Subject: Inspection robot for an offshore gas platform

We are fitting out one gas platform for our customer and need a tracked inspection robot with a camera arm. It will do the rounds that operators now walk day and night. It reads gauges, takes thermal pictures, looks for methane leaks, finds its own way and returns to its dock. We expect to take 20 a year.

The walkways and doors let through a robot up to 850 mm wide, 1,000 mm long and 1,300 mm high in its driving pose. The stairs have a rise of 180 mm and a going of 250 mm. It should drive at 0.4 m/s on the flat. Four people must be able to carry it off a stair, so we ask for 80 kg at most.

Some gauges sit 2.0 m above the deck. Others are beyond the handrail, so the head must reach 1.7 m level from the arm's root with a 0.5 kg probe on it, and stay still there for five minutes. The robot must not tip over while it does so.

Gas can be present in normal running: Zone 1, group IIA, to the IEC 60079 series. The decks are hosed down and salty, so we need IP66. A squall can cool the robot by 20 K, several times in one patrol.

The site's standard is 48 V. A patrol lasts 2 hours, and the robot must be recharged within 3. The dock offers 500 W and clean instrument air at 25 l/min. It may have no bare electrical contacts.

You are a machining and sheet-metal shop. At this volume there is no room for moulds or casting patterns, and two fitters must be able to build the robot from the bench.

**Design reasoning**

**What the platform asks for**

The hard cases are the stair, the level reach and the gas. The pitch from nosing to nosing is √(180² + 250²) = 308 mm, at 36 degrees. I size for the estimated mass of 92 kg, or 900 N, not for the 80 kg asked.

**1. Short tracks with two flippers**

The main axles stand 588 mm apart and 110 mm high. A plain track would meet a 180 mm riser above its axle and stall. A fixed track with a sloping nose would climb it. Held to 1 m overall, though, it gives part of its length to that nose and can never lay it on the deck.

Flippers 306 mm long do both jobs:
- Raised, they catch the first step.
- Lowered, they lengthen the support from 588 to 894 mm. That is 2.9 stair pitches instead of 1.9, so two nosings always lie under the robot.
- Turned about 9 degrees below level, their tips rest on the deck ahead of the arm.

**2. Track drive**

- Each rear wheel has a 60 N m gear motor. On a pitch radius of 93.6 mm, two of them pull 2 × 60 / 0.0936 = 1,280 N. The stair asks for 900 × sin 36° = 530 N, plus friction.
- At 50 rpm the belt runs at 0.49 m/s.
- The belts are corded rubber with a 14 mm pitch. Steel chain would be heavier and could strike sparks. The wheelbase is 42 pitches, which gives a belt of 126 whole teeth with a cleat on every third.
- The belt is endless, so the rear drive slides 3 mm each way: in to take the belt, out under a jack screw to tension it.
- The track's sprockets are milled acetal, ordered in a static-dissipative grade. Steel sleeves take the screw preload that acetal would creep under.

**3. Flipper drive**

If all the weight stood over the front axle, lifting on the tips would take 900 × 588/894 × 0.306 = 181 N m. The drive gives 180 N m rated and 300 at peak. A 65 N m gear motor turns one cross shaft through 18 and 54 teeth.

The shaft is 30 mm hollow 420 stainless, hardened and ground, and runs inside the front wheels' spindles. Each front wheel carries a third sprocket that drives the flipper belt.

**4. An arm in three links**

A telescopic mast reaches 2.0 m up, but not out past a handrail. Two links for a 1.7 m reach would be about 790 mm each, and would hang some 120 mm behind the tracks, over the dock. Three links of 574, 574 and 621 mm fold above the hull. The turret stands at the front, so that the folded links use the hull's length.

Estimated masses with the probe give these level-reach torques:
- Shoulder: 9.81 × (4.2×0.25 + 5.7×0.80 + 3.8×1.45 + 3.4×1.87) = 172 N m
- Fold: 9.81 × (5.7×0.23 + 3.8×0.88 + 3.4×1.30) = 89 N m
- Elbow: 9.81 × (3.8×0.30 + 3.4×0.72) = 35 N m

The 60 × 2.5 mm tube has a section modulus of 6,230 mm³, so 172 N m bends its plain wall with 28 MPa. Tripled at a screw hole, the drive's peak of 220 N m makes 106 MPa, against a yield strength of 240. As the load comes and goes that is ±53 MPa, against a fatigue strength of about 95.

**5. Hollow joint drives in two sizes**

| Joint | Needed | Rated / peak | Brake through 160:1 |
|---|---|---|---|
| Shoulder | 172 N m | 78 / 220 | 1.6 × 160 = 256 |
| Fold | 89 N m | 47 / 120 | 0.9 × 160 = 144 |
| Elbow | 35 N m | 47 / 120 | 144 |

Tilt needs about 3.4 × 9.81 × 0.10 = 3 N m of its 9.8. Strain wave sets with frameless motors leave a 10 mm bore for the cables. Shoulder and fold work above their rating when stretched level. They may move there only briefly, and then stand on their brakes. Larger sets would end that limit, but add mass to a robot that is already too heavy.

Crossed roller bearings take the tilting load. At the turret this is 2 × 172 / 0.0643 = 5.3 kN, on a bearing listed at 20.9 kN.

**6. Keeping it on its tracks**

I assume that hull and wheels, 61 kg, balance at mid-wheelbase, and leave out turret and flippers. Over the front axle they hold 176 N m against the arm's 174, which is no margin. With the flippers on the deck it is 357 against 123. The shoulder is therefore released only with the flippers down, and the controller then keeps their drive off and on its brake until the arm is folded again. Sideways, over the belt's outer edge, turret and flippers count too: 231 against 120.

**7. Pressurise the robot, armour only the battery**

A flameproof hull would have to hold an ignition of about 7 bar over its whole deck. Instead hull, arm, head and sensor housings form one room of about 47 l under slight pressure.

- The dock purges it: 22 l/min × 12 min = 264 l, or 5.6 times the room.
- On patrol a 0.4 l bottle at 200 bar holds 80 l. A cooling of 20 K draws 47 × 20/293 = 3.2 l, so it covers 25 of them if emptied.
- The battery stays live when pressure is lost. It sits with its relays and the purge timers in a flameproof milled box with a 17 mm flange, and the relays open without pressure.
- Charging is inductive, through a potted coil outside the tail.

**8. A hull that can be welded tight**

Two milled side plates, 14 mm thick, hold the front and rear axles. Between them are a 5 mm bent tub, a 4 mm roof and a milled nose cap. Bolted panels would add metres of seal. Plates are faced and bored in line after welding, so weld distortion does not reach the bearings. For service the hull opens at the belly plate, a narrow deck hatch and a window under the wiring chamber.

**9. Cables**

A power pair and a 5 mm control loom run from drive to drive through the hollow joints, with slack turns in the tubes. Flat plugs pass the gap beside the small motors. The head, the link sensors and the lidar have outside conduits, which also carry the gas.

**Making it**

- Milled 6061: side plates, nose cap, the housings of shoulder, fold and elbow, bends, fork, sensor boxes. Each needs corner radii a cutter can reach.
- Turned: hubs, rings, spindles, collars; stainless where seals or shafts run.
- Laser-cut, some bent: tub, roof, hatches, panels, flipper plates.
- Printed PA12: the four belt guides, whose ribs would waste most of a milled block.
- Hobbed and case-hardened: the flipper gears.
- Bought: motors, reducers, bearings, belts, cameras, lidar, electronics.

**Building and servicing it**

1. Weld, bore and leak-test the hull.
2. Fit the flipper drive from below as one unit, then push its shaft through. Fit the lidar.
3. Fit track drives, wheels and belts, then the flippers.
4. Build battery, tray and gas bottle on the belly plate, and close the hull with it. It comes off again for service.
5. Drop in the turret drive, bolt on the column, then fit deck hatch and wiring chamber.
6. Run each joint on the bench, thread the cables, and bolt the arm to the column.
7. Fit the depth camera, purge, and zero the encoders.

**Check against the brief**

- 20 a year without moulds or patterns: met.
- Two fitters: drives, arm and belly plate are built on the bench; to be tested on the first robot.
- Gauges, heat, methane and finding its way: zoom and thermal cameras in the head, a laser detector on the second link, a lidar on the hull; to be tested.
- 48 V: met, by battery, motors and drives.
- Width 850: met, 763 mm over the tip axles' nuts.
- Length 1,000: met, 897 mm from the flippers, raised 65 degrees, to the lidar.
- Height 1,300: met, about 1,180 mm over the hood.
- Mass 80 kg: **missed**, about 92 kg estimated (hull 53, wheels 8, flippers 10, turret and arm 21). It also has no handles yet for the four who carry it. At least 12 kg, plus whatever handles and the probe's bracket weigh, must come out, first from the hull, and section 6 be worked out again, since a lighter hull holds the arm less. The hull must also get four handles, whose places have to be worked out: from the side a hand must reach up to 155 mm over flipper and track, and at the tail it meets the coil, the relief valve and, on the left, the lidar.
- Stairs: the pull suffices, 1,280 N against 530 plus friction; grip on wet steel to be tested. Balance isn't shown: the lowest nosing can lie 308 mm ahead of the rear axle, mid-wheelbase is only 294 ahead, and the slope shifts the weight back. The centre of mass with the arm folded has to be worked out; if it falls behind that nosing, the battery must move forward or the wheelbase grow.
- 0.4 m/s: met, 0.49.
- Camera at 2.0 m: met, about 2.2 m.
- Reach 1.7 m with probe: level, 1.89 m with the neck in line and about 1.76 m with the head upright to look ahead, held for the five minutes on the brakes, at the shoulder with 256 N m against 172. Sway in the wind is to be tested, and the time in motion there worked out from motor heat and reducer life. This reach holds between a handrail's bars. Over the top of a 1.1 m rail the first link stands nearly upright, the second rises at 34 degrees to clear it, and the third at 44, as the elbow bends only upward. The head then gets only 0.574 × cos 34° + 0.621 × cos 44° + 0.05 = about 1.0 m from the arm's root. Does the buyer have gauges that need more there? For 1.7 m the first link alone would have to rise 1.1 − 0.32 = 0.78 m, and links that long would hang over the dock like those refused in section 4, so it would take another arm. The probe is fixed to four M3 threads in the head's right wall, near the front, where it is 10 mm thick; the 5 mm farther back would be too thin for blind threads. Which probe will it be? Its bracket has to be drawn to suit, and adds to the arm's torques: 50 g would add 0.9 N m at the shoulder. If the probe has a cable, the head also needs an entry for it, and for data its coupler a further port; neither has one to spare.
- Tipping: holds by estimate on a level deck; to be tested. The shoulder is released with the flippers 9 degrees below level, which brings their tips within 0.4 mm of the deck; at 7 degrees they would hang 11 mm above it. They stay locked there while the arm is out.
- 2 hours: 48 V × 20 Ah = 960 Wh allows 480 W on average; to be tested.
- Recharge in 3 hours: 960 Wh at 490 W is 2 hours, plus the computer's draw, the losses across the coil's gap and the slow end of the charge; to be tested.
- No bare contacts: met.
- IP66 and Zone 1: designed for, to be tested and certified. The PA12 guides need a static-charge test. So does the coil's epoxy face, whose 180 × 90 = 16,200 mm² exceed the 10,000 that IEC 60079-0 allows plastic in Zone 1, IIA; if it fails, it needs a dissipative coating.
- Salt: not shown. Most of the aluminium is drawn bare beside stainless screws, so its coating has to be chosen, with bare earth points.
- 20 K coolings: about 21 on one bottle before the robot turns home at 30 bar. Leaks draw on the same gas, so this is to be tested. The dock's air cannot fill the bottle to 200 bar; that needs a separate supply. Does the platform have one?

One more hazard stays open. A robot that loses pressure on patrol cuts off its battery, and stays where it is until purge air reaches it. That may be on a stair or an escape way, so people must be able to carry it clear at once; how they fold a stretched arm without power has to be worked out.

The model below still lacks the handles, the probe's bracket, a way to fold a dead arm and the lighter hull. The first three, the balance on the stair, the coating and the buyer's answers about probe, rail and gas supply hold up its release; so does the mass, unless the buyer accepts 92 kg with handles and bracket on top.

design.py (build123d, millimetres) builds the pieces and their assembly, and ends with product, the parts list, where each made piece names the folder of its shop programs. Its other words: bodies: what moves as one, the first standing still; joins: how the copies of a body hold; joints: a tree, each at 0 in the pose drawn; couples: gears, screws, belts and cables; cables: drawn only; order: each copy with the way it comes from, and how far; show: about six seconds of the product at work; yearly: how many are made in a year; spec: the ratings, loads, sizes and flows of such a product; drives: what moves each axis; tools: tool points with their payload; tolerances: datums, sizes and fits that matter, by piece. Part 1 of 6:

FILE: design.py
"""Tracked inspection robot with two flippers and a folding six-axis camera arm. The flipper end is the front, -y."""
from collections import defaultdict
from contextlib import contextmanager
from dataclasses import dataclass
from math import asin, atan2, cos, degrees, hypot, pi, radians, sin, sqrt, tan

from build123d import *


# ---------------------------------------------------------------- fasteners and fits
PITCH = {3: 0.5, 4: 0.7, 5: 0.8, 6: 1.0, 8: 1.25, 16: 1.5}  # M16 is the gland thread, EN 60423
CLEAR = {3: 3.4, 4: 4.5, 5: 5.5, 6: 6.6, 8: 9}
CAP_HEAD = {3: 5.5, 4: 7, 5: 8.5, 6: 10, 8: 13}
CAP_KEY = {3: 2.5, 4: 3, 5: 4, 6: 5, 8: 6}
FLAT_KEY = {3: 2, 4: 2.5, 5: 3, 6: 4, 8: 5}
BUTTON_HEAD = {3: 5.7, 4: 7.6, 5: 9.5, 6: 10.5, 8: 14}
COUNTERBORE = {3: 6, 4: 8, 5: 10, 6: 11}
SUNK_HEAD = 2.24  # ISO 10642 head, in diameters
LEAD_IN = 0.5
EDGE_BREAK = 0.3  # on cut edges that a hand meets; it is not drawn
SLIP = 0.04  # comes off every pilot and spigot
K6, N7 = 0.01, -0.02  # the interference of a bearing's pressed ring: on a shaft, in a housing
G6, H7 = -0.02, 0.02  # the play of its other ring, which slides on, so that no press goes through the balls
BOND = 0.1  # glue gap on a diameter
TUBE_BOND = 0.4  # round drawn tube, which EN 754-7 holds to 0.3 with its ovality
GLASS_BOND = 2  # silicone round the lidar's glass, where 60 K move the seat by 0.2
SQUARE_R = 2  # corners of a broached square
SQUARE_PLAY, FLAT_PLACE = 0.1, 0.05  # what comes off a shaft's square across its flats, and how closely each flat is held
PIN_ROOM, PIN_POSITION = 0.03, 0.016  # a reamed hole that slides over a pin, and the zone of its axis, so that all pins of a joint enter at once
SEAL_LEAD_L, SEAL_LEAD_ANGLE = 2, 15  # the lead-in for a radial O-ring, ISO 3601-2
KEYWAY_R = 0.5  # corners of a keyway, against cracks in the quench
GROOVE = {1.5: (2, 1.15), 3: (4, 2.3)}  # width and depth by O-ring cord: 23% squeeze, 77% fill
FLAT = 1  # depth of the flat under a D-bore
GLAND, GLAND_LEN, LONG_GLAND_LEN, GLAND_THREAD = 16, 25, 56, 8
SPOT_FACE = 24  # under a fitting that seals on a round wall

# ---------------------------------------------------------------- hull
AXLE_Z, WHEELBASE = 110, 588
FRONT, REAR = -WHEELBASE / 2, WHEELBASE / 2
HULL_X = 212  # half the width between the side plates
SIDE_T, SIDE_R, SIDE_SPAN, SIDE_POCKET = 14, 92, 620, 11
FLOOR_Z, TUB_T, TUB_BEND = 36, 5, 10
NOSE_Y, TAIL_Y = -383, 368
WAIST_Z, BROW_Z, DECK_Z = 138, 179, 216
NOSE_LEAN, BROW_SLOPE, ROOF_SLOPE = 16, 40, 18
DECK_X, ROOF_T, ROOF_BEND, ROOF_Y = 60, 4, 6, -233
NOSE_PANEL_T, NOSE_PANEL_H = 1, 102
COIL_W, COIL_H, COIL_T, COIL_Z, COIL_LEAD, COIL_LEAD_AT = 180, 90, 18, 100, 18, (-60, 20)  # the charging receiver, outside the tail
MAIN_SWITCH_AT, PURGE_INLET_AT = (-40, 176), (40, 176)  # in the tail
INLET_STUD, FLOW_SWITCH_D, FLOW_SWITCH_L = 14, 22, 45  # the flow switch is the nut of the purge inlet
BLOW_OFF_AT, BLOW_OFF_BORE, BLOW_OFF_PCD, BLOW_OFF_FLANGE = (-150, 110), 40, 58, 70  # the hull's own relief valve, in the tail
BELLY_W, BELLY_L, BELLY_LAP, BELLY_T = 364, 540, 20, 4  # service opening
HATCH_W, HATCH_L, HATCH_T, HATCH_Y = 112, 330, 6, -45
JUNCTION_W, JUNCTION_L, JUNCTION_H, JUNCTION_Y, JUNCTION_WALL, JUNCTION_FLOOR = 112, 160, 52, 265, 8, 4
JUNCTION_PORT_Z, LID_T, DOME_Y = 28, 4, -33
STOP_DEEP, INTERFACE, INTERFACE_AT, JUNCTION_WINDOW = 37, (22, 80, 36), (35, -10), (44, 130, 9)
BATTERY_W, BATTERY_L, BATTERY_R, BATTERY_H, BATTERY_Y = 236, 146, 11, 90, 178  # the room in the box, and the box's height
BATTERY_WALL, BATTERY_FRONT, BATTERY_FLOOR, BATTERY_FLANGE = 6, 8, 7, 10
FLAME_PATH, FLAME_SCREWS_AT = 17, 11  # IEC 60079-1, IIA flange: 12.5 wide at least, and 8 from the room to a hole
BATTERY_LID_T, BATTERY_RIB_W, BATTERY_RIB_H, BATTERY_BAYS = 8, 5, 24, 5  # an ignition of 7 bar bends the ribs with 170 MPa
PACK, PACK_AT, MANAGER, MANAGER_AT, MAT_T = (175, 145, 80), (-30, 0), (60, 100, 80), (88, 22.5), 1.5
PURGE_BOARD_W, PURGE_BOARD_L, PURGE_BOARD_Z = 52, 46, 24  # on the face of the protection unit
TRAY_W, TRAY_L, TRAY_T, TRAY_Y = 344, 250, 5, -58
TRAY_WING = (104, 90, -112, -210)  # width, length, x, y
BOTTLE_D, BOTTLE_L, BOTTLE_Y, BOTTLE_Z, SADDLES_X = 60, 220, 28, 38, (-115, 15)
BOARD_W, BOARD_L, BOARD_T, BOARD_AT, BOARD_LIFT = 110, 80, 1.6, (35, -95), 8
FOOT_T = 4  # mounting feet of the units on the tray
UNITS = {  # width, length, height, x, y
    "Servo driver": (100, 30, 62, [(-115, -28), (115, -28), (-112, -165)]),
    "Converter 24 V": (100, 30, 45, [(0, -165)]),
    "Converter 12 V": (100, 30, 45, [(104, -165)]),
    "Computer": (140, 92, 50, [(-98, -96)]),
    "Router": (72, 92, 32, [(133, -96)]),
    "Contactor": (62, 34, 48, [(-32, -30), (32, -30)]),
    "Safety relay": (100, 30, 62, [(-112, -203)]),
    "Arm terminal": (100, 26, 30, [(-112, -238)]),
    "Purge valve": (60, 40, 55, [(135, BOTTLE_Y)]),
}

# ---------------------------------------------------------------- tracks; axial places count outward from the side plate's outer face
BELT_PITCH, TEETH = 14, 42  # 14M
PITCH_R = BELT_PITCH * TEETH / 2 / pi
PITCH_LINE, TOOTH_H = 1.4, 5.5
SPROCKET_R = round(PITCH_R - PITCH_LINE, 1)
SPROCKET_W, WHEEL_SEAT, WHEEL_FLANGE, WHEEL_PCD = 20, 74, 98, 88
INNER_AT, OUTER_AT, DRIVER_AT, IDLER_AT = 7, 62, 95, 127  # the four rows of sprockets
TRACK_W, TRACK_AT, TRACK_BACK, TRACK_RIB = 86, 45, 10.8, 32
CARTRIDGE_PILOT, CARTRIDGE_FLANGE, CARTRIDGE_PCD, CARTRIDGE_T = 62, 96, 80, 6
REAR_SLIDE, REAR_FLANGE, REAR_PCD = 3, 110, 84  # the rear drive slides in to take the belt, and out to tension it
SPINDLE_D, SPINDLE_END, WHEEL_BEARINGS_AT = 50, 80, (12, 67)
AXLE_D, AXLE_BEARINGS_AT, AXLE_HUB_AT, GEAR_BORE = 25, (-11, 24), 50, 20
AXLE_SQUARE, MOTOR_KEY_AT = 19, -44  # 120 N m press the hub's square with 44 MPa
LIMITER_D, LIMITER_L, LIMITER_HEAD = 8, 15, 1  # steel sleeves take the screws' preload, and drive the acetal with 2 MPa at 120 N m
FACE_T, FACE_HUB, FACE_PCD, SPOKES, SPOKE_W = 3, 80, 52, 18, 3.2
CAP_D, CAP_T = 30, 6
SKID_L, SKID_H, SKID_W, SKID_HOLES, SKID_PITCH, SKID_FLOOR = 380, 28, 82, 14, 27, 12
SKID_DOWN = SPROCKET_R - TOOTH_H - SKID_H / 2
PANEL_L, PANEL_H, PANEL_T, PANEL_UP, PANEL_AT = 384, 136, 1.5, 14, 85
RIB_X = 170  # the side plate's ribs, which take the standoffs and motor posts
RIB_W, SKID_POCKET = 20, 8
JACK_W, JACK_T, JACK_SEAT, JACK_TONGUE, JACK_L = 46, 10, 7.5, (18, 4), 90  # the block and the screw that push the rear drive out
TOP_RAIL_L, TOP_RAIL_W = 62, 62
BRUSH_X, BRUSH_D, BRUSH_L = 211, 29, 26  # the belt's rib bends the bristles by 0.5

# ---------------------------------------------------------------- flippers
FLIPPER_L, FLIPPER_RAISED, FLIPPER_AT, FLIPPER_T = 306, 65, 121, 10
FLIPPER_BELT_W, FLIPPER_BACK, FLIPPER_CLEAT = 56, 5.8, 4.5
FLIPPER_RIB_W, FLIPPER_RIB_H = 9, 4  # stands over the teeth, and runs in the guides and between the tip wheels
TIP_R, TIP_W, TIP_AXLE, TIP_AXLE_L = 46, 20, 16, 20.4
FLIPPER_HOLES = ((118, 42), (175, 30), (226, 26))  # place, diameter
GUIDE_H, GUIDE_L, GUIDE_W, GUIDE_FROM, GUIDE_SCREWS = 24, 176, 50, 78, (-48, 48)
FLIPPER_TAPER = degrees(asin((SPROCKET_R - TOOTH_H - TIP_R) / FLIPPER_L))
SHAFT_D, SHAFT_BORE, FLIPPER_PCD, SHAFT_PLUG_L = 30, 14, 48, 16
SHAFT_KEY_L, SHAFT_KEYS = 45, (0, 180)  # counted as one and a half, they bear 72 MPa at 180 N m and 120 at 300
GEAR_KEYWAY = (8 + SLIP, 3.3)  # width and depth; D10, as the keys slide in with the shaft
PINION_KEYWAY = (5, 2.3)  # JS9 on an h9 key, DIN 6885
SHAFT_CHROME, SHAFT_FILLET = 0.025, 1
SHAFT_GROUND = SHAFT_D + G6 - 2 * SHAFT_CHROME
SHAFT_SQUARE, SHAFT_NOSE, SHAFT_RAMP = 22, 29, 2  # 300 N m press one hub's square with 75 MPa; the seals pass over it onto a ramp
SQUARE_FROM = HULL_X + SIDE_T + SPINDLE_END + SHAFT_RAMP
SHAFT_END = HULL_X + SIDE_T + FLIPPER_AT - FLIPPER_T / 2
MODULE, GEAR_TEETH, PINION_TEETH, GEAR_W, GEAR_X, BACKLASH = 2, 54, 18, 24, 164, 0.1  # case-hardened flanks bear 1,500 MPa, against 1,230 at 300 N m
GEAR_CENTRES = MODULE * (GEAR_TEETH + PINION_TEETH) / 2
MOTOR_PLATE_X, MOTOR_PLATE_T, MOTOR_PCD, PINION_BORE = 148, 12, 52, 16
GEAR_BEARING, POST_D, POST_SPIGOT, POST_FOOT, POST_SEAL_AT = (50, 65, 7), 26, 15, 4, 5
POST_L = HULL_X - MOTOR_PLATE_X - MOTOR_PLATE_T
PINION_BEARING, PINION_GAP = (30, 47, 9), 2  # takes 4.1 of the teeth's 5.9 kN at 300 N m, and leaves the gearhead 1.8
PINION_WASHER, PINION_PROUD, MOTOR_END_THREAD = (5.3, 25, 1.5), 0.5, 12.5  # the motor shaft's end has a centre thread DIN 332 DR M5
BRIDGE_W, BRIDGE_SPAN, BRIDGE_BOSS, BRIDGE_PCD, BRIDGE_SEAT, MOTOR_PLATE_H = 26, 50, 58, 65, 31, 80


# ---------------------------------------------------------------- arm
@dataclass(frozen=True)
class JointSize:
    """A joint drive. z runs from the output face into the housing. All but the barrel"""
    name: str
    barrel: float
    ring: float  # where the bearing ring meets the housing
    bearing: tuple  # crossed rollers: bore, outside, width, rollers' circle, roller
    seal: tuple  # bore and outside, which are also the bearing's shoulders
    spline: tuple  # circular spline: outside, width, bolt circle
    cup: tuple  # flexspline: pitch circle, depth, boss, bore, bolt circle
    cup_screws: tuple  # size, length, count; in class 12.9 their friction on greasy faces carries 187 and 66 N m
    cup_pins: tuple  # diameter and circle of four hardened pins, which carry 427 and 177 N m more at a shear of 500 MPa
    screw: int  # of the circular spline
    motor: tuple  # stator outside, stator bore, rotor bore
    stub: tuple  # the link's stub: offset from the axis, place along it, centre of its ball end, its other end
    way: float  # the cable's bore from the stub into the barrel
    loop: float  # the radius of the trunk's sockets, in the gap round the motor
    haunch: float  # the cup's room ends this far above the boss, in a 45 degree cone that joins the spigot to the barrel

    @property
    def cup_room(self):
        return self.cup[0] + 2.5

    @property
    def washer(self):
        return BEARING_AT + self.bearing[2]

    @property
    def boss(self):
        return self.washer + WASHER_T

    @property
    def seat(self):
        return self.boss + self.cup[1]

    @property
    def top(self):
        return self.seat + self.spline[1]

    @property
    def end(self):
        return round(self.top + SLEEVE_END + self.loop / 2 + 4)

    @property
    def lead(self):
        return self.motor[0] / 2 - 4


BIG = JointSize("Shoulder", 100, 32, (50, 80, 13, 64.3, 4.9), (58, 72), (85, 10, 75), (63.5, 21.8, 40, 20, 30), (6, 20, 8), (4, 34), 4, (60, 43, 33), (48, 86, -12, 102), 40, 38, 0)
SMALL = JointSize("Elbow", 74, 21, (30, 55, 10, 42.1, 3.8), (37, 47), (70, 7.5, 62), (50.8, 21.4, 32, 16, 24), (4, 20, 8), (3, 25), 3, (50, 35, 26), (30, 62, -3, 76), 24, 31, 2.5)
BEARING_AT, WASHER_T, BOSS_T, CLAMP_T, CARRIER_T, SPIGOT_L = 7, 3, 4, 4, 4, 12
CARRIER_RELIEF = 1  # keeps the motor carrier off the flexspline's rim and the wave generator
STACK_AT, STACK_L, WINDING = 5, 14, 4  # from the circular spline's top, as are the next
WEB_AT, BRAKE_AT, BRAKE_L, SLEEVE_END, DRIVE_AT, DRIVE_T = 24, 30, 10, 42.5, 43.5, 1.6
PLUG_W, PLUG_T, PLUG_L, PLUG_NOSE = {"Control": 8, "Power": 7}, 4.5, 10, 5  # flat, to pass the 7.5 gap round the small motors
SOCKET, SOCKET_TOP, SPUR_SOCKET = (9.5, 6, 6), SLEEVE_END - PLUG_L, (5, 17, 3)  # sunk, so that each lead has its whole bend above its plug
SOCKETS = {"in": {"Control": 200, "Power": 220}, "out": {"Control": 163, "Power": 143}}  # degrees round a drive
GENERATOR_BORE, ROTOR_TAIL, ENCODER_SEAT, ENCODER_AT = 24, 17, 15, 37
SLEEVE_D, SLEEVE_BORE, SLEEVE_MOUTH = 12, 10, 11.2  # passes the trunk's two leads, their plugs and the purge gas; 4 N bend its tip by 0.004
CUP_PIN_L, CUP_PIN_IN = 12, 5.5
NIP = 0.1  # a hub's seat is this much shorter than its bearing, so that the washer springs down on the inner ring
GASKET_T, FLANGE_GAP = 1, 0.85  # a housing's spigot bears on the outer ring, and its flange only on the gasket
TURRET_Y, TURRET_Z, TURRET_D, TURRET_T, TURRET_PCD = -304, 232, 126, 8, 106
TURRET_BOSS, TURRET_FLANGE_T, TURRET_FIX_PCD, BOSS_FOOT, GUSSET_T, GUSSET_REACH = 132, 10, 112, 186, 6, (11, 24)
BOSS_TOP = TURRET_Z - TURRET_FLANGE_T - 0.5
RING_PCD, RING_SUNK = 90, 14  # the screws that hold a large joint's ring to its housing
COLUMN_X, COLUMN_W, SHOULDER_Z = (-22, 14), 80, 316
SHOULDER_SPIGOT, SHOULDER_PCD, ELBOW_SPIGOT = 64, 48, 54
DOWEL_D, DOWEL_L, DOWEL_PCD = 5, 16, 46  # carry the torque from a hub into its bend or the column
COLUMN_H = SHOULDER_Z - TURRET_Z - TURRET_T
LINK, FOREARM = 574, 621
LINK_2_RISE, FOREARM_RISE = 3.6, 55.5
STUB_D, BLEND = 54, 5.5
BEND_D, BEND_R, BEND_LEG, BEND_HOLLOW, SOCKET_L = 72, 42, 115, 95, 30
SEAM_AT, SEAM_W, SEAM_DEEP = 68, 2, 0.8  # round a bend, from the end of its leg
TUBE_D, FOREARM_D, TUBE_WALL = 60, 55, 2.5
COLLAR_L, COLLAR_GRIP, COLLAR_STOP = 68, 32, 3
SPANNER_NOTCH, SPANNER_NOTCH_AT = (13, 8, 7), 10  # length, width and depth, in the forearm collar's front
WRIST_SLOT, WRIST_SLOTS_AT = (9, 4, 1.5), (20, 34, 48)  # likewise, in the wrist collar's
FOREARM_NECK, WRIST_NECK, NECK_SCREW_AT, NECK_SCREW_TURN, NECK_SCREW_SUNK = 62, 60, 59.5, -30, 0.4  # a cap screw in the neck of both collars
FORK_W, FORK_R, FORK_FRONT, FORK_BACK, FORK_L, FORK_BLOCK, FORK_GAP, COVER_T = 94, 27, 21, 35, 160, 86, 43, 1.5
FORK_OFFSET = (FORK_BACK - FORK_FRONT) / 2  # the tilt axis lies ahead of the tube
TILT_MOTOR_DOWN, TILT_WALL, TILT_SHAFT, TILT_TEETH = 115.5, (25.5, 30.5), 17, (13, 26)
TILT_PITCH, TILT_CORD, TILT_BELT_BACK, TILT_GROOVE, TILT_BELT_ROOM = 5, 0.57, 1.6, (3, 2.1), 0.5  # HTD 5M, ISO 13050
TILT_BEARING, TILT_SEAL, TILT_BELT_W, PULLEY_L = (26, 5), (24, 3), 15, 16
ACTUATOR_D, ACTUATOR_L, ACTUATOR_PCD, OUTPUT_D, OUTPUT_PCD = 46, 42, 39, 30, 20
NECK_D, NECK_PILOT, NECK_FOOT, NECK_FLOOR, NECK_TOP, NECK_SPIGOT, HEAD_UP = 46, 38, 14, 22, 47, 9, 65
HEAD_W, HEAD_H, HEAD_FRONT, HEAD_BACK, HEAD_WALL = 120, 116, -54, 93, 5
HEAD_BEZEL_T, HEAD_GLASS, HEAD_SIGHT, HEAD_BEVEL, MASK_T, GLASS_T = 12, (102, 98), (96, 92, 3.5), 1.2, 3, 5
CUSHION_T, CUSHION_GAP = 3, 2.2  # foam behind the pane takes up glue line, powder coat and the glass's tolerance
PANE_AT = MASK_T + CUSHION_GAP
ZOOM_AT, THERMAL_AT, THERMAL_W, THERMAL_WINDOW = (8, 12), (-30, -19), 23, 27
THERMAL_HOLE, THERMAL_R, THERMAL_RIM = 22, 5, 1.5  # EN 12150: a web of twice and corners of once the pane's thickness, so the germanium's full square lies behind the glass
HEAD_COUPLER, HEAD_COUPLER_AT = (30, 46, 14), (-24, -18)  # inside the head's back
EAR_L, EAR_W, EAR_SLOPE, HOOD_T, HOOD_L, HOOD_DROOP, HOOD_BEND = 46, 9, 18, 2.5, 80, 7, 3

# ---------------------------------------------------------------- sensors
CLAMP_ALONG, CLAMP_W, CLAMP_EAR, CLAMP_TOP = 262, 40, 44, 59
ROUND_D, ROUND_L, ROUND_OUT, ROUND_UP, ROUND_AHEAD, ROUND_BEZEL_D, ROUND_BEZEL_L = 80, 170, 94, 3, 50, 94, 38
GAS_W, GAS_L, GAS_BEZEL_T, GAS_AHEAD, GAS_FINS, GAS_GLAND_X = 70, 118, 7, 36, 7, 18
DEPTH_W, DEPTH_H, DEPTH_L, DEPTH_BEZEL_T, DEPTH_WALL, DEPTH_AHEAD, MOUNT_T = 124, 58, 94, 6, 9, 36, 16
SPUR, SPUR_AT = (22, 24, 8), (15, -6.5)  # the switch of link 2, inside the fold's cap
COUPLER, COUPLER_AT = (30, 46, 32), (-10, -58)  # in the depth box
LIDAR_AT, LIDAR_Z, LIDAR_D, LIDAR_BASE_H, LIDAR_LID_T = (-222, 332), 244, 156, 66, 6
LIDAR_GLASS_D, LIDAR_GLASS_H, LIDAR_SEAT, LIDAR_RISER = 148, 60, 5, 55
LIDAR_WALL, LIDAR_BOSS_D, LIDAR_BOSS_L, LIDAR_BOSS_Z = 8, 36, 24, 42
PEDESTAL_X, PEDESTAL_H, PEDESTAL_SCREWS = -208, 70, [(y, z) for y in (-7, 7) for z in (178.5, 190)]
TRIPOD = {"d": 6.35, "pitch": 1.27}  # the lidar's 1/4-20 UNC socket, ISO 1222
LIDAR_SCREW_L, LIDAR_SCREW_SUNK = 66.5, 1


# ================================================================ features
FLIP = Rot(180, 0, 0)
UP, DOWN = (0, 0, 1), (0, 0, -1)
DIAGONALS = (45, 135, 225, 315)


def facing(origin, normal, x_dir=None):
    """A place whose z points out of a face."""
    return Plane(origin, x_dir=x_dir, z_dir=normal).location


def circle_of(pcd, angles, z=0, under=False, start=0):
    """Places on a bolt circle; angles is a count or a list."""
    angles = [start + 360 * k / angles for k in range(angles)] if isinstance(angles, int) else angles
    return [Rot(0, 0, a) * Pos(pcd / 2, 0, z) * (FLIP if under else Pos()) for a in angles]


def around(d, z, angles=DIAGONALS):
    """Places that look radially out of a diameter."""
    return [Rot(0, 0, a) * Pos(d / 2, 0, z) * Rot(0, 90, 0) for a in angles]


def spots(points, z=0, under=False):
    return [Pos(x, y, z) * (FLIP if under else Pos()) for x, y in points]


def within(frame, places):
    return [frame * place for place in places]


def deeper(places, depth):
    return [place * Pos(0, 0, -depth) for place in places]


def corners(width, length):
    return [(x * width / 2, y * length / 2) for x in (-1, 1) for y in (-1, 1)]


def border(width, length, across, along):
    """A row of screws on each side of a rectangle, with none in the corners."""
    return ([(width * ((k + 0.5) / across - 0.5), y * length / 2) for y in (-1, 1) for k in range(across)]
            + [(x * width / 2, length * ((k + 0.5) / along - 0.5)) for x in (-1, 1) for k in range(along)])


def revolved(outline):
    """The solid of an outline of (radius, z) about Z."""
    with BuildPart(mode=Mode.PRIVATE) as solid:
        with BuildSketch(Plane.XZ):
            with BuildLine():
                Polyline(*outline, close=True)
            make_face()
        revolve(axis=Axis.Z)
    return solid.part


def cut(places, outline):
    tool = revolved([(0, outline[0][1]), *outline] + ([(0, outline[-1][1])] if outline[-1][0] else []))
    with Locations(*places):
        add(tool, mode=Mode.SUBTRACT)


def drill(places, d, depth):
    cut(places, [(d / 2, 0.5), (d / 2, -depth)])


def tap(places, m, depth):
    """Blind tapped holes, drilled three pitches deeper."""
    core, end = (m - PITCH[m]) / 2, depth + 3 * PITCH[m]
    cut(places, [(m / 2, 0.5), (m / 2, -depth), (core, -depth), (core, -end), (0, -end - core / tan(radians(59)))])


def ream(places, d, depth):
    """Blind reamed holes, drilled 1 deeper."""
    core = round(d - 0.2, 1) / 2
    cut(places, [(d / 2, 0.5), (d / 2, -depth), (core, -depth), (core, -depth - 1), (0, -depth - 1 - core / tan(radians(59)))])


def countersink(places, m, depth, over=0.2):
    head, hole = SUNK_HEAD * m / 2, CLEAR[m] / 2
    cut(places, [(head + over, over), (hole, hole - head), (hole, -depth)])


def spot_face(places):
    cut(places, [(SPOT_FACE / 2, 8), (SPOT_FACE / 2, 0)])


def counterbore(places, m, depth, sunk):
    cut(places, [(COUNTERBORE[m] / 2, 0.5), (COUNTERBORE[m] / 2, -sunk), (CLEAR[m] / 2, -sunk), (CLEAR[m] / 2, -depth)])


def bore(places, *steps):
    """A stepped bore of (diameter, depth), with a lead-in at its mouth."""
    outline, z = [(steps[0][0] / 2 + LEAD_IN, 0)], -LEAD_IN
    for d, depth in steps:
        outline += [(d / 2, z), (d / 2, -depth)]
        z = -depth
    cut(places, list(dict.fromkeys(outline)))


def turned(start, outside, inside=(), edge=LEAD_IN, at=Pos()):
    """Adds a turned body with its edges broken. A step is (diameter, z at its end); a taper is (diameter, diameter, z)."""
    def side(steps):
        z, points = start, []
        for *d, end in steps:
            points += [(d[0] / 2, z), (d[-1] / 2, end)]
            z = end
        return points

    points = [Vector(p) for p in dict.fromkeys(side(outside) + side(inside or [(0, outside[-1][-1])])[::-1])]
    outline = []
    for a, b, c in zip(points[-1:] + points, points, points[1:] + points[:1]):
        coming, going = (b - a).normalized(), (c - b).normalized()
        size = round(min(edge, 0.3 * (b - a).length, 0.3 * (c - b).length), 1)
        outline += [b - coming * size, b + going * size] if size and b.X and coming.cross(going).Z > 0.9 else [b]
    add(at * revolved([(p.X, p.Y) for p in outline]))


def slab(width, length, radius, z0, z1, mode=Mode.ADD, at=Pos()):
    """A rectangle with round corners, from z0 to z1."""
    with BuildSketch(Plane(at).offset(z0), mode=Mode.PRIVATE) as outline:
        RectangleRounded(width, length, radius) if radius else Rectangle(width, length)
    extrude(outline.sketch, z1 - z0, mode=mode)


def rounded(width, length, radius, mode=Mode.ADD):
    """A rectangle with round corners, or the circle that it becomes."""
    with BuildSketch(mode=Mode.PRIVATE) as outline:
        Circle(radius) if width == 2 * radius else RectangleRounded(width, length, radius)
    add(outline.sketch, mode=mode)


def seal_groove(at, width, length, radius, cord):
    """An O-ring's groove in a face, about its middle line."""
    wide, deep = GROOVE[cord]
    with BuildSketch(Plane(at), mode=Mode.PRIVATE) as band:
        rounded(width + wide, length + wide, radius + wide / 2)
        rounded(width - wide, length - wide, radius - wide / 2, Mode.SUBTRACT)
    extrude(band.sketch, -deep, mode=Mode.SUBTRACT)


def spigot_groove(d, z):
    """The steps of a spigot up to the end of its O-ring groove, whose middle lies at z."""
    wide, deep = GROOVE[1.5]
    return [(d - SLIP, z - wide / 2), (d - 2 * deep, z + wide / 2)]


def shaft_flat(d, z0, z1):
    slab(d, 2 * FLAT, 0, z0, z1, Mode.SUBTRACT, Pos(0, d / 2))


def bore_flat(d, z0, z1):
    slab(0.55 * d, FLAT, 0, z0, z1, at=Pos(0, (d - FLAT) / 2 + SLIP))


def keyway(d, width, depth, z0, z1, angles=(0,)):
    """A hub's keyways, DIN 6885."""
    for at in circle_of(d / 2 + depth, angles):
        slab(d / 2 + depth, width, KEYWAY_R, z0, z1, Mode.SUBTRACT, at)


def blind_slot(places, length, width, depth, turn=0):
    for at in places:
        with BuildSketch(Plane(at), mode=Mode.PRIVATE) as outline:
            SlotOverall(length, width, turn)
        extrude(outline.sketch, -depth, mode=Mode.SUBTRACT)


def keyseat(d, z, width, length, depth, angles=(0,)):
    """A shaft's key seats, DIN 6885."""
    blind_slot(around(d, z, angles), length, width, depth)


def square_end(across, z0, z1, radius=0):
    """Four flats on a shaft, with that radius at their ends."""
    for side in circle_of(2 * across - SQUARE_PLAY, 4, (z0 + z1) / 2):
        slab(across, z1 - z0, radius, -across, across, Mode.SUBTRACT, side * Rot(90, 0, 0))


def belt_outline(r1, r2, span):
    """The face inside a belt round a wheel at the origin and one at x = span."""
    s = (r1 - r2) / span
    c = sqrt(1 - s * s)
    with BuildSketch(mode=Mode.PRIVATE) as outline:
        with BuildLine():
            near = ThreePointArc((r1 * s, r1 * c), (-r1, 0), (r1 * s, -r1 * c))
            far = ThreePointArc((span + r2 * s, -r2 * c), (span + r2, 0), (span + r2 * s, r2 * c))
            Line(near @ 1, far @ 0)
            Line(far @ 1, near @ 0)
        make_face()
    return outline.sketch


def along_belt(r1, r2, span, count, shift=0):
    """Evenly spaced places on that belt, x pointing outward."""
    taper = asin((r1 - r2) / span)
    wrap, run = r1 * (pi / 2 + taper), span * cos(taper)
    half = wrap + run + r2 * (pi / 2 - taper)
    places = []
    for k in range(count):
        s = (2 * half * k / count + shift + half) % (2 * half) - half
        way, s = (1 if s > 0 else -1), abs(s)
        if s <= wrap:
            places.append(Rot(0, 0, 180 - way * degrees(s / r1)) * Pos(r1, 0))
        elif s <= wrap + run:
            places.append(Rot(0, 0, way * (90 - degrees(taper))) * Pos(r1, -way * (s - wrap)))
        else:
            places.append(Pos(span, 0) * Rot(0, 0, way * degrees((half - s) / r2)) * Pos(r2, 0))
    return places


def gear_outline(teeth):
    """Involute teeth of 20 degrees, one of them on +x."""
    r = MODULE * teeth / 2
    base, tip, root = r * cos(radians(20)), r + MODULE, r - 1.25 * MODULE

    def half_width(radius):
        roll = sqrt(max((radius / base) ** 2 - 1, 0))
        return (pi * MODULE / 2 - BACKLASH) / 2 / r + tan(radians(20)) - radians(20) - roll + asin(roll / sqrt(1 + roll * roll))

    def point(radius, tooth, way):
        a = 2 * pi * tooth / teeth + way * half_width(radius)
        return radius * cos(a), radius * sin(a)

    foot = max(base, root)
    radii = [foot + (tip - foot) * (k / 5) ** 2 for k in range(6)]
    with BuildSketch(mode=Mode.PRIVATE) as outline:
        with BuildLine():
            for k in range(teeth):
                for way in (-1, 1):
                    Spline(*[point(radius, k, way) for radius in radii])
                    if root < base:
                        Line(point(root, k, way), point(base, k, way))
                Line(point(tip, k, -1), point(tip, k, 1))
                Line(point(root, k, 1), point(root, k + 1, -1))
        make_face()
    return outline.sketch


def make_ring(bore_d, outside, length):
    """A plain spacer, sleeve or washer."""
    with BuildPart() as ring:
        turned(0, [(outside, length)], [(bore_d, length)], 0.3)
    return ring.part


# ================================================================ hull
NOSE_FACE = Pos(0, NOSE_Y + NOSE_PANEL_T / cos(radians(NOSE_LEAN)), WAIST_Z) * Rot(90 + NOSE_LEAN, 0, 0) * Pos(0, -TUB_T * tan(radians(NOSE_LEAN)))  # top edge of the tub's nose
TAIL = facing((0, TAIL_Y, 0), (0, 1, 0), (-1, 0, 0))
COIL, COIL_SCREWS = TAIL * Pos(0, COIL_Z), corners(COIL_W + 14, COIL_H - 20)
BLOW_OFF, BLOW_OFF_SCREWS = TAIL * Pos(*BLOW_OFF_AT), circle_of(BLOW_OFF_PCD, DIAGONALS)
BELLY_SCREWS = border(BELLY_W + BELLY_LAP, BELLY_L + BELLY_LAP, 4, 6)
HATCH_SCREWS = border(HATCH_W - 18, HATCH_L - 18, 3, 8)
HATCH_GLANDS = [(-22, 20), (-22, 62), (18, 40)]
WHIP_AT, FILL_AT, PRESSURE_AT, PURGE_SWITCH_AT = (-18, 120), (20, 120), [(20, -110), (20, -70)], (20, -30)
JUNCTION_SCREWS = corners(JUNCTION_W - 36, JUNCTION_L - 36)
JUNCTION_LID_SCREWS = border(JUNCTION_W - 7, JUNCTION_L - 7, 2, 2)
JUNCTION_GLANDS = [facing((-JUNCTION_W / 2, -30, JUNCTION_PORT_Z - 10), (-1, 0, 0)), *[facing((x, -JUNCTION_L / 2, JUNCTION_PORT_Z), (0, -1, 0)) for x in (-30, 0, 30)]]
STOP_PORT = facing((0, JUNCTION_L / 2, JUNCTION_PORT_Z), (0, 1, 0), (1, 0, 0))
BATTERY_RIM = (BATTERY_W + 2 * FLAME_PATH, BATTERY_L + 2 * FLAME_PATH, BATTERY_R + FLAME_PATH)
BATTERY_SCREWS = corners(BATTERY_W + 2, BATTERY_L + 2)
BATTERY_LID_SCREWS = border(BATTERY_W + 2 * FLAME_SCREWS_AT, BATTERY_L + 2 * FLAME_SCREWS_AT, BATTERY_BAYS, 3)
MANAGER_SEAT = Pos(*MANAGER_AT, BATTERY_FLOOR + MAT_T)
MANAGER_FACE = facing((0, -MANAGER[1] / 2, PURGE_BOARD_Z), (0, -1, 0), (1, 0, 0))
PURGE_BOARD_SCREWS, PURGE_PLUGS = corners(32, PURGE_BOARD_L - 9), {"relays": (0, 16.5), "switches": (0, -12.5)}
BATTERY_GLANDS = [facing((x, -BATTERY_L / 2 - BATTERY_FRONT, z), (0, -1, 0))
                  for x, z in ((67, 62), (99, 62), (MANAGER_AT[0], BATTERY_FLOOR + MAT_T + PURGE_BOARD_Z + PURGE_PLUGS["switches"][1]))]
TRAY_SCREWS = corners(110, TRAY_L - 12)
TRAY_WINDOWS = [(-98, -96, 104, 76), (*BOARD_AT, 84, 60), (133, -96, 40, 76), (-50, 22, 100, 52), (68, 22, 60, 52), (-112, -221, 70, 50), (-148, 26, 32, 62), (135, 26, 30, 62)]
BOARD_PLUGS = {"battery": (26, 32), "contactor": (4, 32), "left track": (-42, -10), "flippers": (-28, -10), "arm": (-14, -10), "right track": (0, -10), "24 V": (17, -12), "12 V": (38, -12),
               "computer": (-37, -33), "pressure": (-22, -33), "safety relay": (0, -33), "stop": (22, -33), "router": (36, -33), "coils": (50, 18)}
BRAKE_PLUG = -9  # from a drive's 48 V outlet to its 24 V outlet
BOARD_SCREWS = corners(BOARD_W - 10, BOARD_L - 10)
SADDLE_SCREWS = [(0, -20), (0, 20)]
STANDOFFS = [(x, y) for x in (-RIB_X, RIB_X) for y in (-47, 70)]
SKID_ROW = [(SKID_PITCH * (k - (SKID_HOLES - 1) / 2), 0) for k in range(SKID_HOLES)]
SKID_SCREWS = [SKID_ROW[k] for k in (0, 4, 9, 13)]
TOP_RAIL_SCREWS = SKID_ROW[6:8]
JACK_SCREWS = [(0, -16), (0, 16)]
POSTS = [(-RIB_X, y) for y in (-24, 24)]
PEDESTAL_HOLES = [(y - LIDAR_AT[1], z - AXLE_Z) for y, z in PEDESTAL_SCREWS]
BLOCK_SCREWS = [(0, -14), (0, 14)]  # under the lidar's interface and the couplers
FACE_SEALS = {  # width, length and corner radius of the middle line, and the cord
    "Belly": (BELLY_W + 2 * BELLY_LAP - 8, BELLY_L + 2 * BELLY_LAP - 8, 21, 3),
    "Hatch": (HATCH_W - 7, HATCH_L - 7, 10, 3),
    "Cartridge": (90, 90, 45, 1.5),
    "Rear drive": (100, 100, 50, 1.5),
    "Junction": (JUNCTION_W - 13, JUNCTION_L - 13, 10.5, 1.5),
    "Head front": (HEAD_W - 15, HEAD_H - 15, 4.5, 1.5),
    "Head back": (HEAD_W - 6, HEAD_H - 6, 15, 1.5),
    "Gas box": (GAS_W - 6, GAS_W - 6, 15, 1.5),
    "Depth box": (DEPTH_W - 14, DEPTH_H - 14, 7, 1.5),
    "Lidar": (LIDAR_D - 14, LIDAR_D - 14, LIDAR_D / 2 - 7, 1.5),
}


def roof_line(down=0):
    """The roof's outside across the hull, or the line that lies down under it."""
    x = DECK_X - down * tan(radians(ROOF_SLOPE / 2))
    eave = DECK_Z - down - (HULL_X - x) * tan(radians(ROOF_SLOPE))
    return [(HULL_X, eave), (x, DECK_Z - down), (-x, DECK_Z - down), (-HULL_X, eave)]


def unit_screws(width):
    return [(x * (width / 2 - 5), 0) for x in (-1, 1)]


def rear_screws(z):
    return circle_of(REAR_PCD, 6, z, start=30)


def side_plate(sign):
    """What both side plates share; sign is the way along x to the rear. z = 0 is the outer face."""
    front, rear, jack = (Pos(sign * x, 0) for x in (FRONT, REAR, RIB_X))
    with BuildSketch(mode=Mode.PRIVATE) as outline:
        SlotCenterToCenter(SIDE_SPAN, 2 * SIDE_R)
    extrude(outline.sketch, -SIDE_T)
    with BuildSketch(mode=Mode.PRIVATE) as pockets:
        with Locations((92, 13)):
            RectangleRounded(136, 138, 11)
        with Locations((210, 13)):
            RectangleRounded(60, 138, 11)
        RectangleRounded(36, 112, 11)
        SlotArc(Edge.make_circle(62, Plane((SIDE_SPAN / 2, 0, 0)), -50, 35), 40)
        mirror(about=Plane.YZ)
    extrude(pockets.sketch, -SIDE_POCKET, mode=Mode.SUBTRACT)
    for (start, _), (end, _) in zip(SKID_SCREWS, SKID_SCREWS[1:]):
        slab(end - start - RIB_W, SKID_H - 8, 9, -SKID_POCKET, 0, Mode.SUBTRACT, Pos((start + end) / 2, -SKID_DOWN))
    slab(2 * RIB_W, JACK_TONGUE[0] + 0.2, 0, -JACK_TONGUE[1] - 0.5, 0, Mode.SUBTRACT, jack)
    bore([front], (CARTRIDGE_PILOT, SIDE_T))
    drill(within(front, circle_of(CARTRIDGE_PCD, 6)), 5, SIDE_T)
    seal_groove(front, *FACE_SEALS["Cartridge"])
    with BuildSketch(Plane(rear), mode=Mode.PRIVATE) as slots:
        SlotCenterToCenter(2 * REAR_SLIDE, CARTRIDGE_PILOT)
        with Locations(*[at.position for at in rear_screws(0)]):
            SlotCenterToCenter(2 * REAR_SLIDE, CLEAR[5])
    extrude(slots.sketch, -SIDE_T, mode=Mode.SUBTRACT)
    chamfer(edges(Select.LAST).group_by(Axis.Z)[-1].sort_by_distance(rear.position)[:4], LEAD_IN)
    seal_groove(rear, *FACE_SEALS["Rear drive"])
    tap(spots(STANDOFFS), 5, 9)
    tap(within(Pos(0, -SKID_DOWN), spots([*SKID_SCREWS, (sign * BRUSH_X, 0)])) + within(Pos(0, SKID_DOWN), spots(TOP_RAIL_SCREWS)) + within(jack, spots(JACK_SCREWS)), 6, 8)


def make_right_side_plate():
    with BuildPart() as plate:
        side_plate(1)
        drill(spots(POSTS), POST_SPIGOT, SIDE_T)
        mouth = POST_SPIGOT / 2 + SEAL_LEAD_L * tan(radians(SEAL_LEAD_ANGLE))
        cut(spots(POSTS, -SIDE_T, under=True), [(mouth, 0), (POST_SPIGOT / 2, -SEAL_LEAD_L)])  # the posts' O-rings enter from inside
    return plate.part


def make_left_side_plate():
    with BuildPart() as plate:
        side_plate(-1)
        countersink(spots(PEDESTAL_HOLES), 5, SIDE_T)
    return plate.part


def make_hull_tub():
    """Nose, floor frame and tail, bent from one sheet."""
    top = NOSE_FACE.position
    inner_top = (NOSE_FACE * Pos(0, 0, -TUB_T)).position
    lean = tan(radians(NOSE_LEAN))
    with BuildPart() as tub:
        with BuildSketch(Plane.YZ) as section:
            with BuildLine():
                Polyline((top.Y, top.Z), (top.Y + (top.Z - FLOOR_Z) * lean, FLOOR_Z), (TAIL_Y, FLOOR_Z), (TAIL_Y, DECK_Z), (TAIL_Y - TUB_T, DECK_Z),
                         (TAIL_Y - TUB_T, FLOOR_Z + TUB_T), (inner_top.Y + (inner_top.Z - FLOOR_Z - TUB_T) * lean, FLOOR_Z + TUB_T), (inner_top.Y, inner_top.Z), close=True)
            make_face()
            inner = section.vertices().group_by(Axis.Y)[1]
            fillet(inner, TUB_BEND)
            fillet(section.vertices().group_by(Axis.Y)[0], TUB_BEND + TUB_T)
        extrude(amount=HULL_X, both=True)
        with BuildSketch(Plane.XZ) as gable:
            Polygon((-HULL_X, 0), (HULL_X, 0), *roof_line(ROOF_T), align=None)
            fillet(gable.vertices().group_by(Axis.Y)[-1], ROOF_BEND)
        extrude(amount=-NOSE_Y, both=True, mode=Mode.INTERSECT)
        slab(BELLY_W, BELLY_L, 12, FLOOR_Z, FLOOR_Z + TUB_T, Mode.SUBTRACT)
        drill(within(COIL, spots(COIL_SCREWS)), 5, TUB_T)
        drill(within(COIL, spots([COIL_LEAD_AT])), COIL_LEAD + 0.5, TUB_T)
        drill(within(TAIL, spots([MAIN_SWITCH_AT, PURGE_INLET_AT])), GLAND, TUB_T)
        drill([BLOW_OFF], BLOW_OFF_BORE, TUB_T)
        drill(within(BLOW_OFF, BLOW_OFF_SCREWS), 4, TUB_T)
        drill(spots(BELLY_SCREWS, FLOOR_Z, under=True), 5, TUB_T)
    return tub.part


def make_hull_roof():
    eave = roof_line()[0]
    under = (eave[0] - ROOF_T * sin(radians(ROOF_SLOPE)), eave[1] - ROOF_T * cos(radians(ROOF_SLOPE)))
    with BuildPart() as roof:
        with BuildSketch(Plane.XZ.offset(-TAIL_Y)) as section:
            Polygon(*roof_line(), (-under[0], under[1]), *roof_line(ROOF_T)[2:0:-1], under, align=None)
            fillet(section.vertices().group_by(Axis.Y)[-2], ROOF_BEND)
            fillet(section.vertices().group_by(Axis.Y)[-1], ROOF_BEND + ROOF_T)
        extrude(amount=TAIL_Y - ROOF_Y)
        slab(HATCH_W - 32, HATCH_L - 32, 8, DECK_Z - ROOF_T, DECK_Z, Mode.SUBTRACT, Pos(0, HATCH_Y))
        slab(*JUNCTION_WINDOW, DECK_Z - ROOF_T, DECK_Z, Mode.SUBTRACT, Pos(0, JUNCTION_Y))
        drill(within(Pos(0, HATCH_Y, DECK_Z), spots(HATCH_SCREWS)) + within(Pos(0, JUNCTION_Y, DECK_Z), spots(JUNCTION_SCREWS)), 4, ROOF_T)
    return roof.part


def make_nose_cap():
    """The faceted front of the roof."""
    with BuildPart() as cap:
        with BuildSketch(Plane.XZ.offset(-ROOF_Y)):
            Polygon((-HULL_X, WAIST_Z), (HULL_X, WAIST_Z), *roof_line(), align=None)
        extrude(amount=ROOF_Y - NOSE_Y)
        split(bisect_by=Plane(Pos(0, NOSE_Y, BROW_Z) * Rot(BROW_SLOPE, 0, 0)), keep=Keep.BOTTOM)
        for x in range(HULL_X, DECK_X + 12, -20):  # the ceiling rises in steps under the slopes
            ceiling = round(DECK_Z - (x - DECK_X) * tan(radians(ROOF_SLOPE)) - 4)
            front = NOSE_Y + max(10, round((ceiling + 6 - BROW_Z) / tan(radians(BROW_SLOPE))))
            width, back = (2 * x + 40, 0) if x == HULL_X else (2 * x, ROOF_Y - ROOF_T)
            slab(width, back - front, 11, WAIST_Z, ceiling, Mode.SUBTRACT, Pos(0, (front + back) / 2))
        drill([Pos(0, TURRET_Y, DECK_Z)], TURRET_BOSS + BOND, DECK_Z - WAIST_Z)
    return cap.part


def make_turret_boss():
    with BuildPart() as boss:
        turned(BOSS_FOOT, [(TURRET_BOSS, BOSS_TOP)], [(TURRET_BOSS - 10, BOSS_TOP - 20), (BIG.barrel, BOSS_TOP)])
        tap(circle_of(TURRET_FIX_PCD, 6, BOSS_TOP, start=30), 6, 12)
    return boss.part


def gusset(foot, slope, reach):
    """x = 0 lies on the turret's boss, y = 0 is its top."""
    with BuildPart() as plate:
        with BuildSketch():
            Polygon((0, 0), (0, foot - BOSS_TOP), (reach, foot - BOSS_TOP - reach * tan(radians(slope))), align=None)
        extrude(amount=GUSSET_T)
    return plate.part


def make_front_gusset():
    return gusset(BROW_Z + (TURRET_Y - TURRET_BOSS / 2 - NOSE_Y) * tan(radians(BROW_SLOPE)), BROW_SLOPE, GUSSET_REACH[0])


def make_side_gusset():
    return gusset(DECK_Z - (TURRET_BOSS / 2 - DECK_X) * tan(radians(ROOF_SLOPE)), ROOF_SLOPE, GUSSET_REACH[1])


def make_nose_panel():
    """A wear sheet on the face that meets the steps."""
    with BuildPart() as panel:
        slab(2 * HULL_X - 2, NOSE_PANEL_H, 2, 0, NOSE_PANEL_T)
    return panel.part


def make_belly_plate():
    with BuildPart() as plate:
        slab(BELLY_W + 2 * BELLY_LAP, BELLY_L + 2 * BELLY_LAP, 25, -BELLY_T, 0)
        drill(spots(BELLY_SCREWS) + within(Pos(0, BATTERY_Y), spots(BATTERY_SCREWS)), CLEAR[5], BELLY_T)
        drill(within(Pos(0, TRAY_Y), spots(TRAY_SCREWS)), CLEAR[4], BELLY_T)
        seal_groove(Pos(), *FACE_SEALS["Belly"])
    return plate.part

def make_deck_hatch():
    with BuildPart() as hatch:
        slab(HATCH_W, HATCH_L, 10, 0, HATCH_T)
        drill(spots(HATCH_SCREWS, HATCH_T), CLEAR[4], HATCH_T)
        drill(spots(HATCH_GLANDS + PRESSURE_AT + [WHIP_AT, FILL_AT, PURGE_SWITCH_AT], HATCH_T), GLAND, HATCH_T)
        seal_groove(FLIP, *FACE_SEALS["Hatch"])
    return hatch.part


def make_junction_box():
    """The wiring chamber. The window in its floor makes it part of the pressurised room, and the lidar's purge air passes through it."""
    with BuildPart() as box:
        slab(JUNCTION_W, JUNCTION_L, 6, 0, JUNCTION_H)
        slab(JUNCTION_W - 2 * JUNCTION_WALL, JUNCTION_L - 2 * JUNCTION_WALL, 9, JUNCTION_FLOOR, JUNCTION_H, Mode.SUBTRACT)
        drill(spots(JUNCTION_SCREWS, JUNCTION_FLOOR), CLEAR[4], JUNCTION_FLOOR)
        tap(spots(JUNCTION_LID_SCREWS, JUNCTION_H), 3, 7)
        slab(*JUNCTION_WINDOW, 0, JUNCTION_FLOOR, Mode.SUBTRACT)
        seal_groove(FLIP, *FACE_SEALS["Junction"])
        countersink(within(Pos(*INTERFACE_AT), spots(BLOCK_SCREWS, under=True)), 3, JUNCTION_FLOOR)
        drill(JUNCTION_GLANDS, GLAND, JUNCTION_WALL)
        drill([STOP_PORT], 22.5, JUNCTION_WALL)  # IEC 60947-5-1 panel hole
    return box.part


def make_junction_lid():
    with BuildPart() as lid:
        slab(JUNCTION_W, JUNCTION_L, 6, 0, LID_T)
        drill(spots(JUNCTION_LID_SCREWS, LID_T), CLEAR[3], LID_T)
        drill([Pos(0, DOME_Y, LID_T)], GLAND, LID_T)
        seal_groove(FLIP, *FACE_SEALS["Junction"])
    return lid.part


def battery_room(play=0):
    """In plan. The rib that two pockets leave on the end wall holds the protection unit, so that no screw pierces the box."""
    face = MANAGER_AT[1] - MANAGER[1] / 2
    with BuildSketch(mode=Mode.PRIVATE) as room:
        for width, start, end in ((BATTERY_W - 6, -BATTERY_L / 2, BATTERY_L / 2), (BATTERY_W, face - 0.5, BATTERY_L / 2), (BATTERY_W, -BATTERY_L / 2, face - 2.5)):
            with Locations(((width - BATTERY_W) / 2, (start + end) / 2)):
                RectangleRounded(width - play, end - start - play, BATTERY_R)
    return room.sketch


def make_battery_box():
    """Flameproof, for all that stays live when the pressure is lost."""
    room = battery_room()
    with BuildPart() as box:
        slab(BATTERY_W + 2 * BATTERY_WALL, BATTERY_L + BATTERY_WALL + BATTERY_FRONT, 3, 0, BATTERY_H, at=Pos(0, (BATTERY_WALL - BATTERY_FRONT) / 2))
        slab(*BATTERY_RIM, BATTERY_H - BATTERY_FLANGE, BATTERY_H)
        extrude(Pos(0, 0, BATTERY_FLOOR) * room, BATTERY_H, mode=Mode.SUBTRACT)
        tap(spots(BATTERY_SCREWS, under=True), 5, 8)
        drill(spots(BATTERY_LID_SCREWS, BATTERY_H), 5, BATTERY_FLANGE)
        drill(BATTERY_GLANDS, GLAND, BATTERY_FRONT)
    return box.part


def make_battery_mat():
    room = battery_room(0.4)
    with BuildPart() as mat:
        extrude(room, MAT_T)
    return mat.part


def make_battery_lid():
    """Lies metal to metal on the box's flange."""
    bay = (BATTERY_W + 2 * FLAME_SCREWS_AT) / BATTERY_BAYS
    with BuildPart() as lid:
        slab(*BATTERY_RIM, 0, BATTERY_LID_T)
        with BuildSketch() as ribs:
            with GridLocations(bay, 0, BATTERY_BAYS - 1, 1):
                Rectangle(BATTERY_RIB_W, BATTERY_RIM[1])
        extrude(amount=BATTERY_RIB_H)
        with BuildSketch(Plane.XY.offset(LID_T)) as bays:
            Rectangle(BATTERY_W, BATTERY_L)
            add(ribs.sketch, mode=Mode.SUBTRACT)
            fillet(bays.vertices(), BATTERY_R)
        extrude(amount=BATTERY_LID_T, mode=Mode.SUBTRACT)
        drill(spots(BATTERY_LID_SCREWS, BATTERY_LID_T), CLEAR[5], BATTERY_LID_T)
    return lid.part


def make_tray():
    with BuildPart() as tray:
        slab(TRAY_W, TRAY_L, 10, 0, TRAY_T, at=Pos(0, TRAY_Y))
        slab(*TRAY_WING[:2], 4, 0, TRAY_T, at=Pos(*TRAY_WING[2:]))
        for x, y, width, length in TRAY_WINDOWS:
            slab(width, length, 8, 0, TRAY_T, Mode.SUBTRACT, Pos(x, y))
        holes = within(Pos(0, TRAY_Y), spots(TRAY_SCREWS, TRAY_T))
        for width, _, _, centres in UNITS.values():
            holes += [Pos(*centre) * place for centre in centres for place in spots(unit_screws(width), TRAY_T)]
        holes += [Pos(x, BOTTLE_Y) * place for x in SADDLES_X for place in spots(SADDLE_SCREWS, TRAY_T)]
        drill(holes, 4, TRAY_T)
        drill(within(Pos(*BOARD_AT), spots(BOARD_SCREWS, TRAY_T)), 3, TRAY_T)
    return tray.part


def bare_board(width, length, holes):
    with BuildPart() as board:
        slab(width, length, 0, 0, BOARD_T)
        drill(spots(holes, BOARD_T), 3.2, BOARD_T)
    return board.part


def make_power_board():
    return bare_board(BOARD_W, BOARD_L, BOARD_SCREWS)


def make_purge_board():
    return bare_board(PURGE_BOARD_W, PURGE_BOARD_L, PURGE_BOARD_SCREWS)


# ================================================================ tracks
def make_spindle():
    """Carries the front wheel outside and the flipper shaft inside."""
    clip = WHEEL_BEARINGS_AT[1] + 7
    with BuildPart() as spindle:
        turned(-SIDE_T, [(CARTRIDGE_PILOT - SLIP, 0), (CARTRIDGE_FLANGE, CARTRIDGE_T), (54, WHEEL_BEARINGS_AT[0]), (SPINDLE_D + G6, SPINDLE_END)],
               [(42 + N7, 7 - SIDE_T), (36, SPINDLE_END - 15), (40 + N7, SPINDLE_END - 7), (42 + N7, SPINDLE_END)])
        add(revolved([(23.5, clip), (26, clip), (26, clip + 2.15), (23.5, clip + 2.15)]), mode=Mode.SUBTRACT)  # DIN 471 groove
        countersink(circle_of(CARTRIDGE_PCD, 6, CARTRIDGE_T), 5, CARTRIDGE_T)
    return spindle.part


def make_axle_housing():
    """Screwed to the gear motor through the side plate's slots; its flange covers the O-ring wherever it stands."""
    inner, outer = AXLE_BEARINGS_AT
    with BuildPart() as housing:
        turned(-SIDE_T, [(CARTRIDGE_PILOT - SLIP, 0), (REAR_FLANGE, CARTRIDGE_T), (62, outer + 23)], [(52 + H7, inner + 15), (46, outer), (52 + H7, outer + 23)])
        countersink(rear_screws(CARTRIDGE_T), 5, CARTRIDGE_T)
    return housing.part


def make_rear_axle():
    end = OUTER_AT + SPROCKET_W - 0.5
    with BuildPart() as axle:
        turned(-70, [(GEAR_BORE - SLIP, -SIDE_T), (30, AXLE_BEARINGS_AT[0]), (AXLE_D + K6, AXLE_BEARINGS_AT[1] + 15), (AXLE_D - SLIP, end)])
        square_end(AXLE_SQUARE, AXLE_HUB_AT - 0.5, end)
        keyseat(GEAR_BORE, MOTOR_KEY_AT, 6, 40, 3.5)
        tap([Pos(0, 0, end)], 8, 16)
    return axle.part


def make_axle_spacer():
    return make_ring(AXLE_D + 0.2, 30, AXLE_BEARINGS_AT[1] - AXLE_BEARINGS_AT[0] - 15)


def make_seal_sleeve():
    return make_ring(AXLE_D, 30, AXLE_HUB_AT - AXLE_BEARINGS_AT[1] - 15)
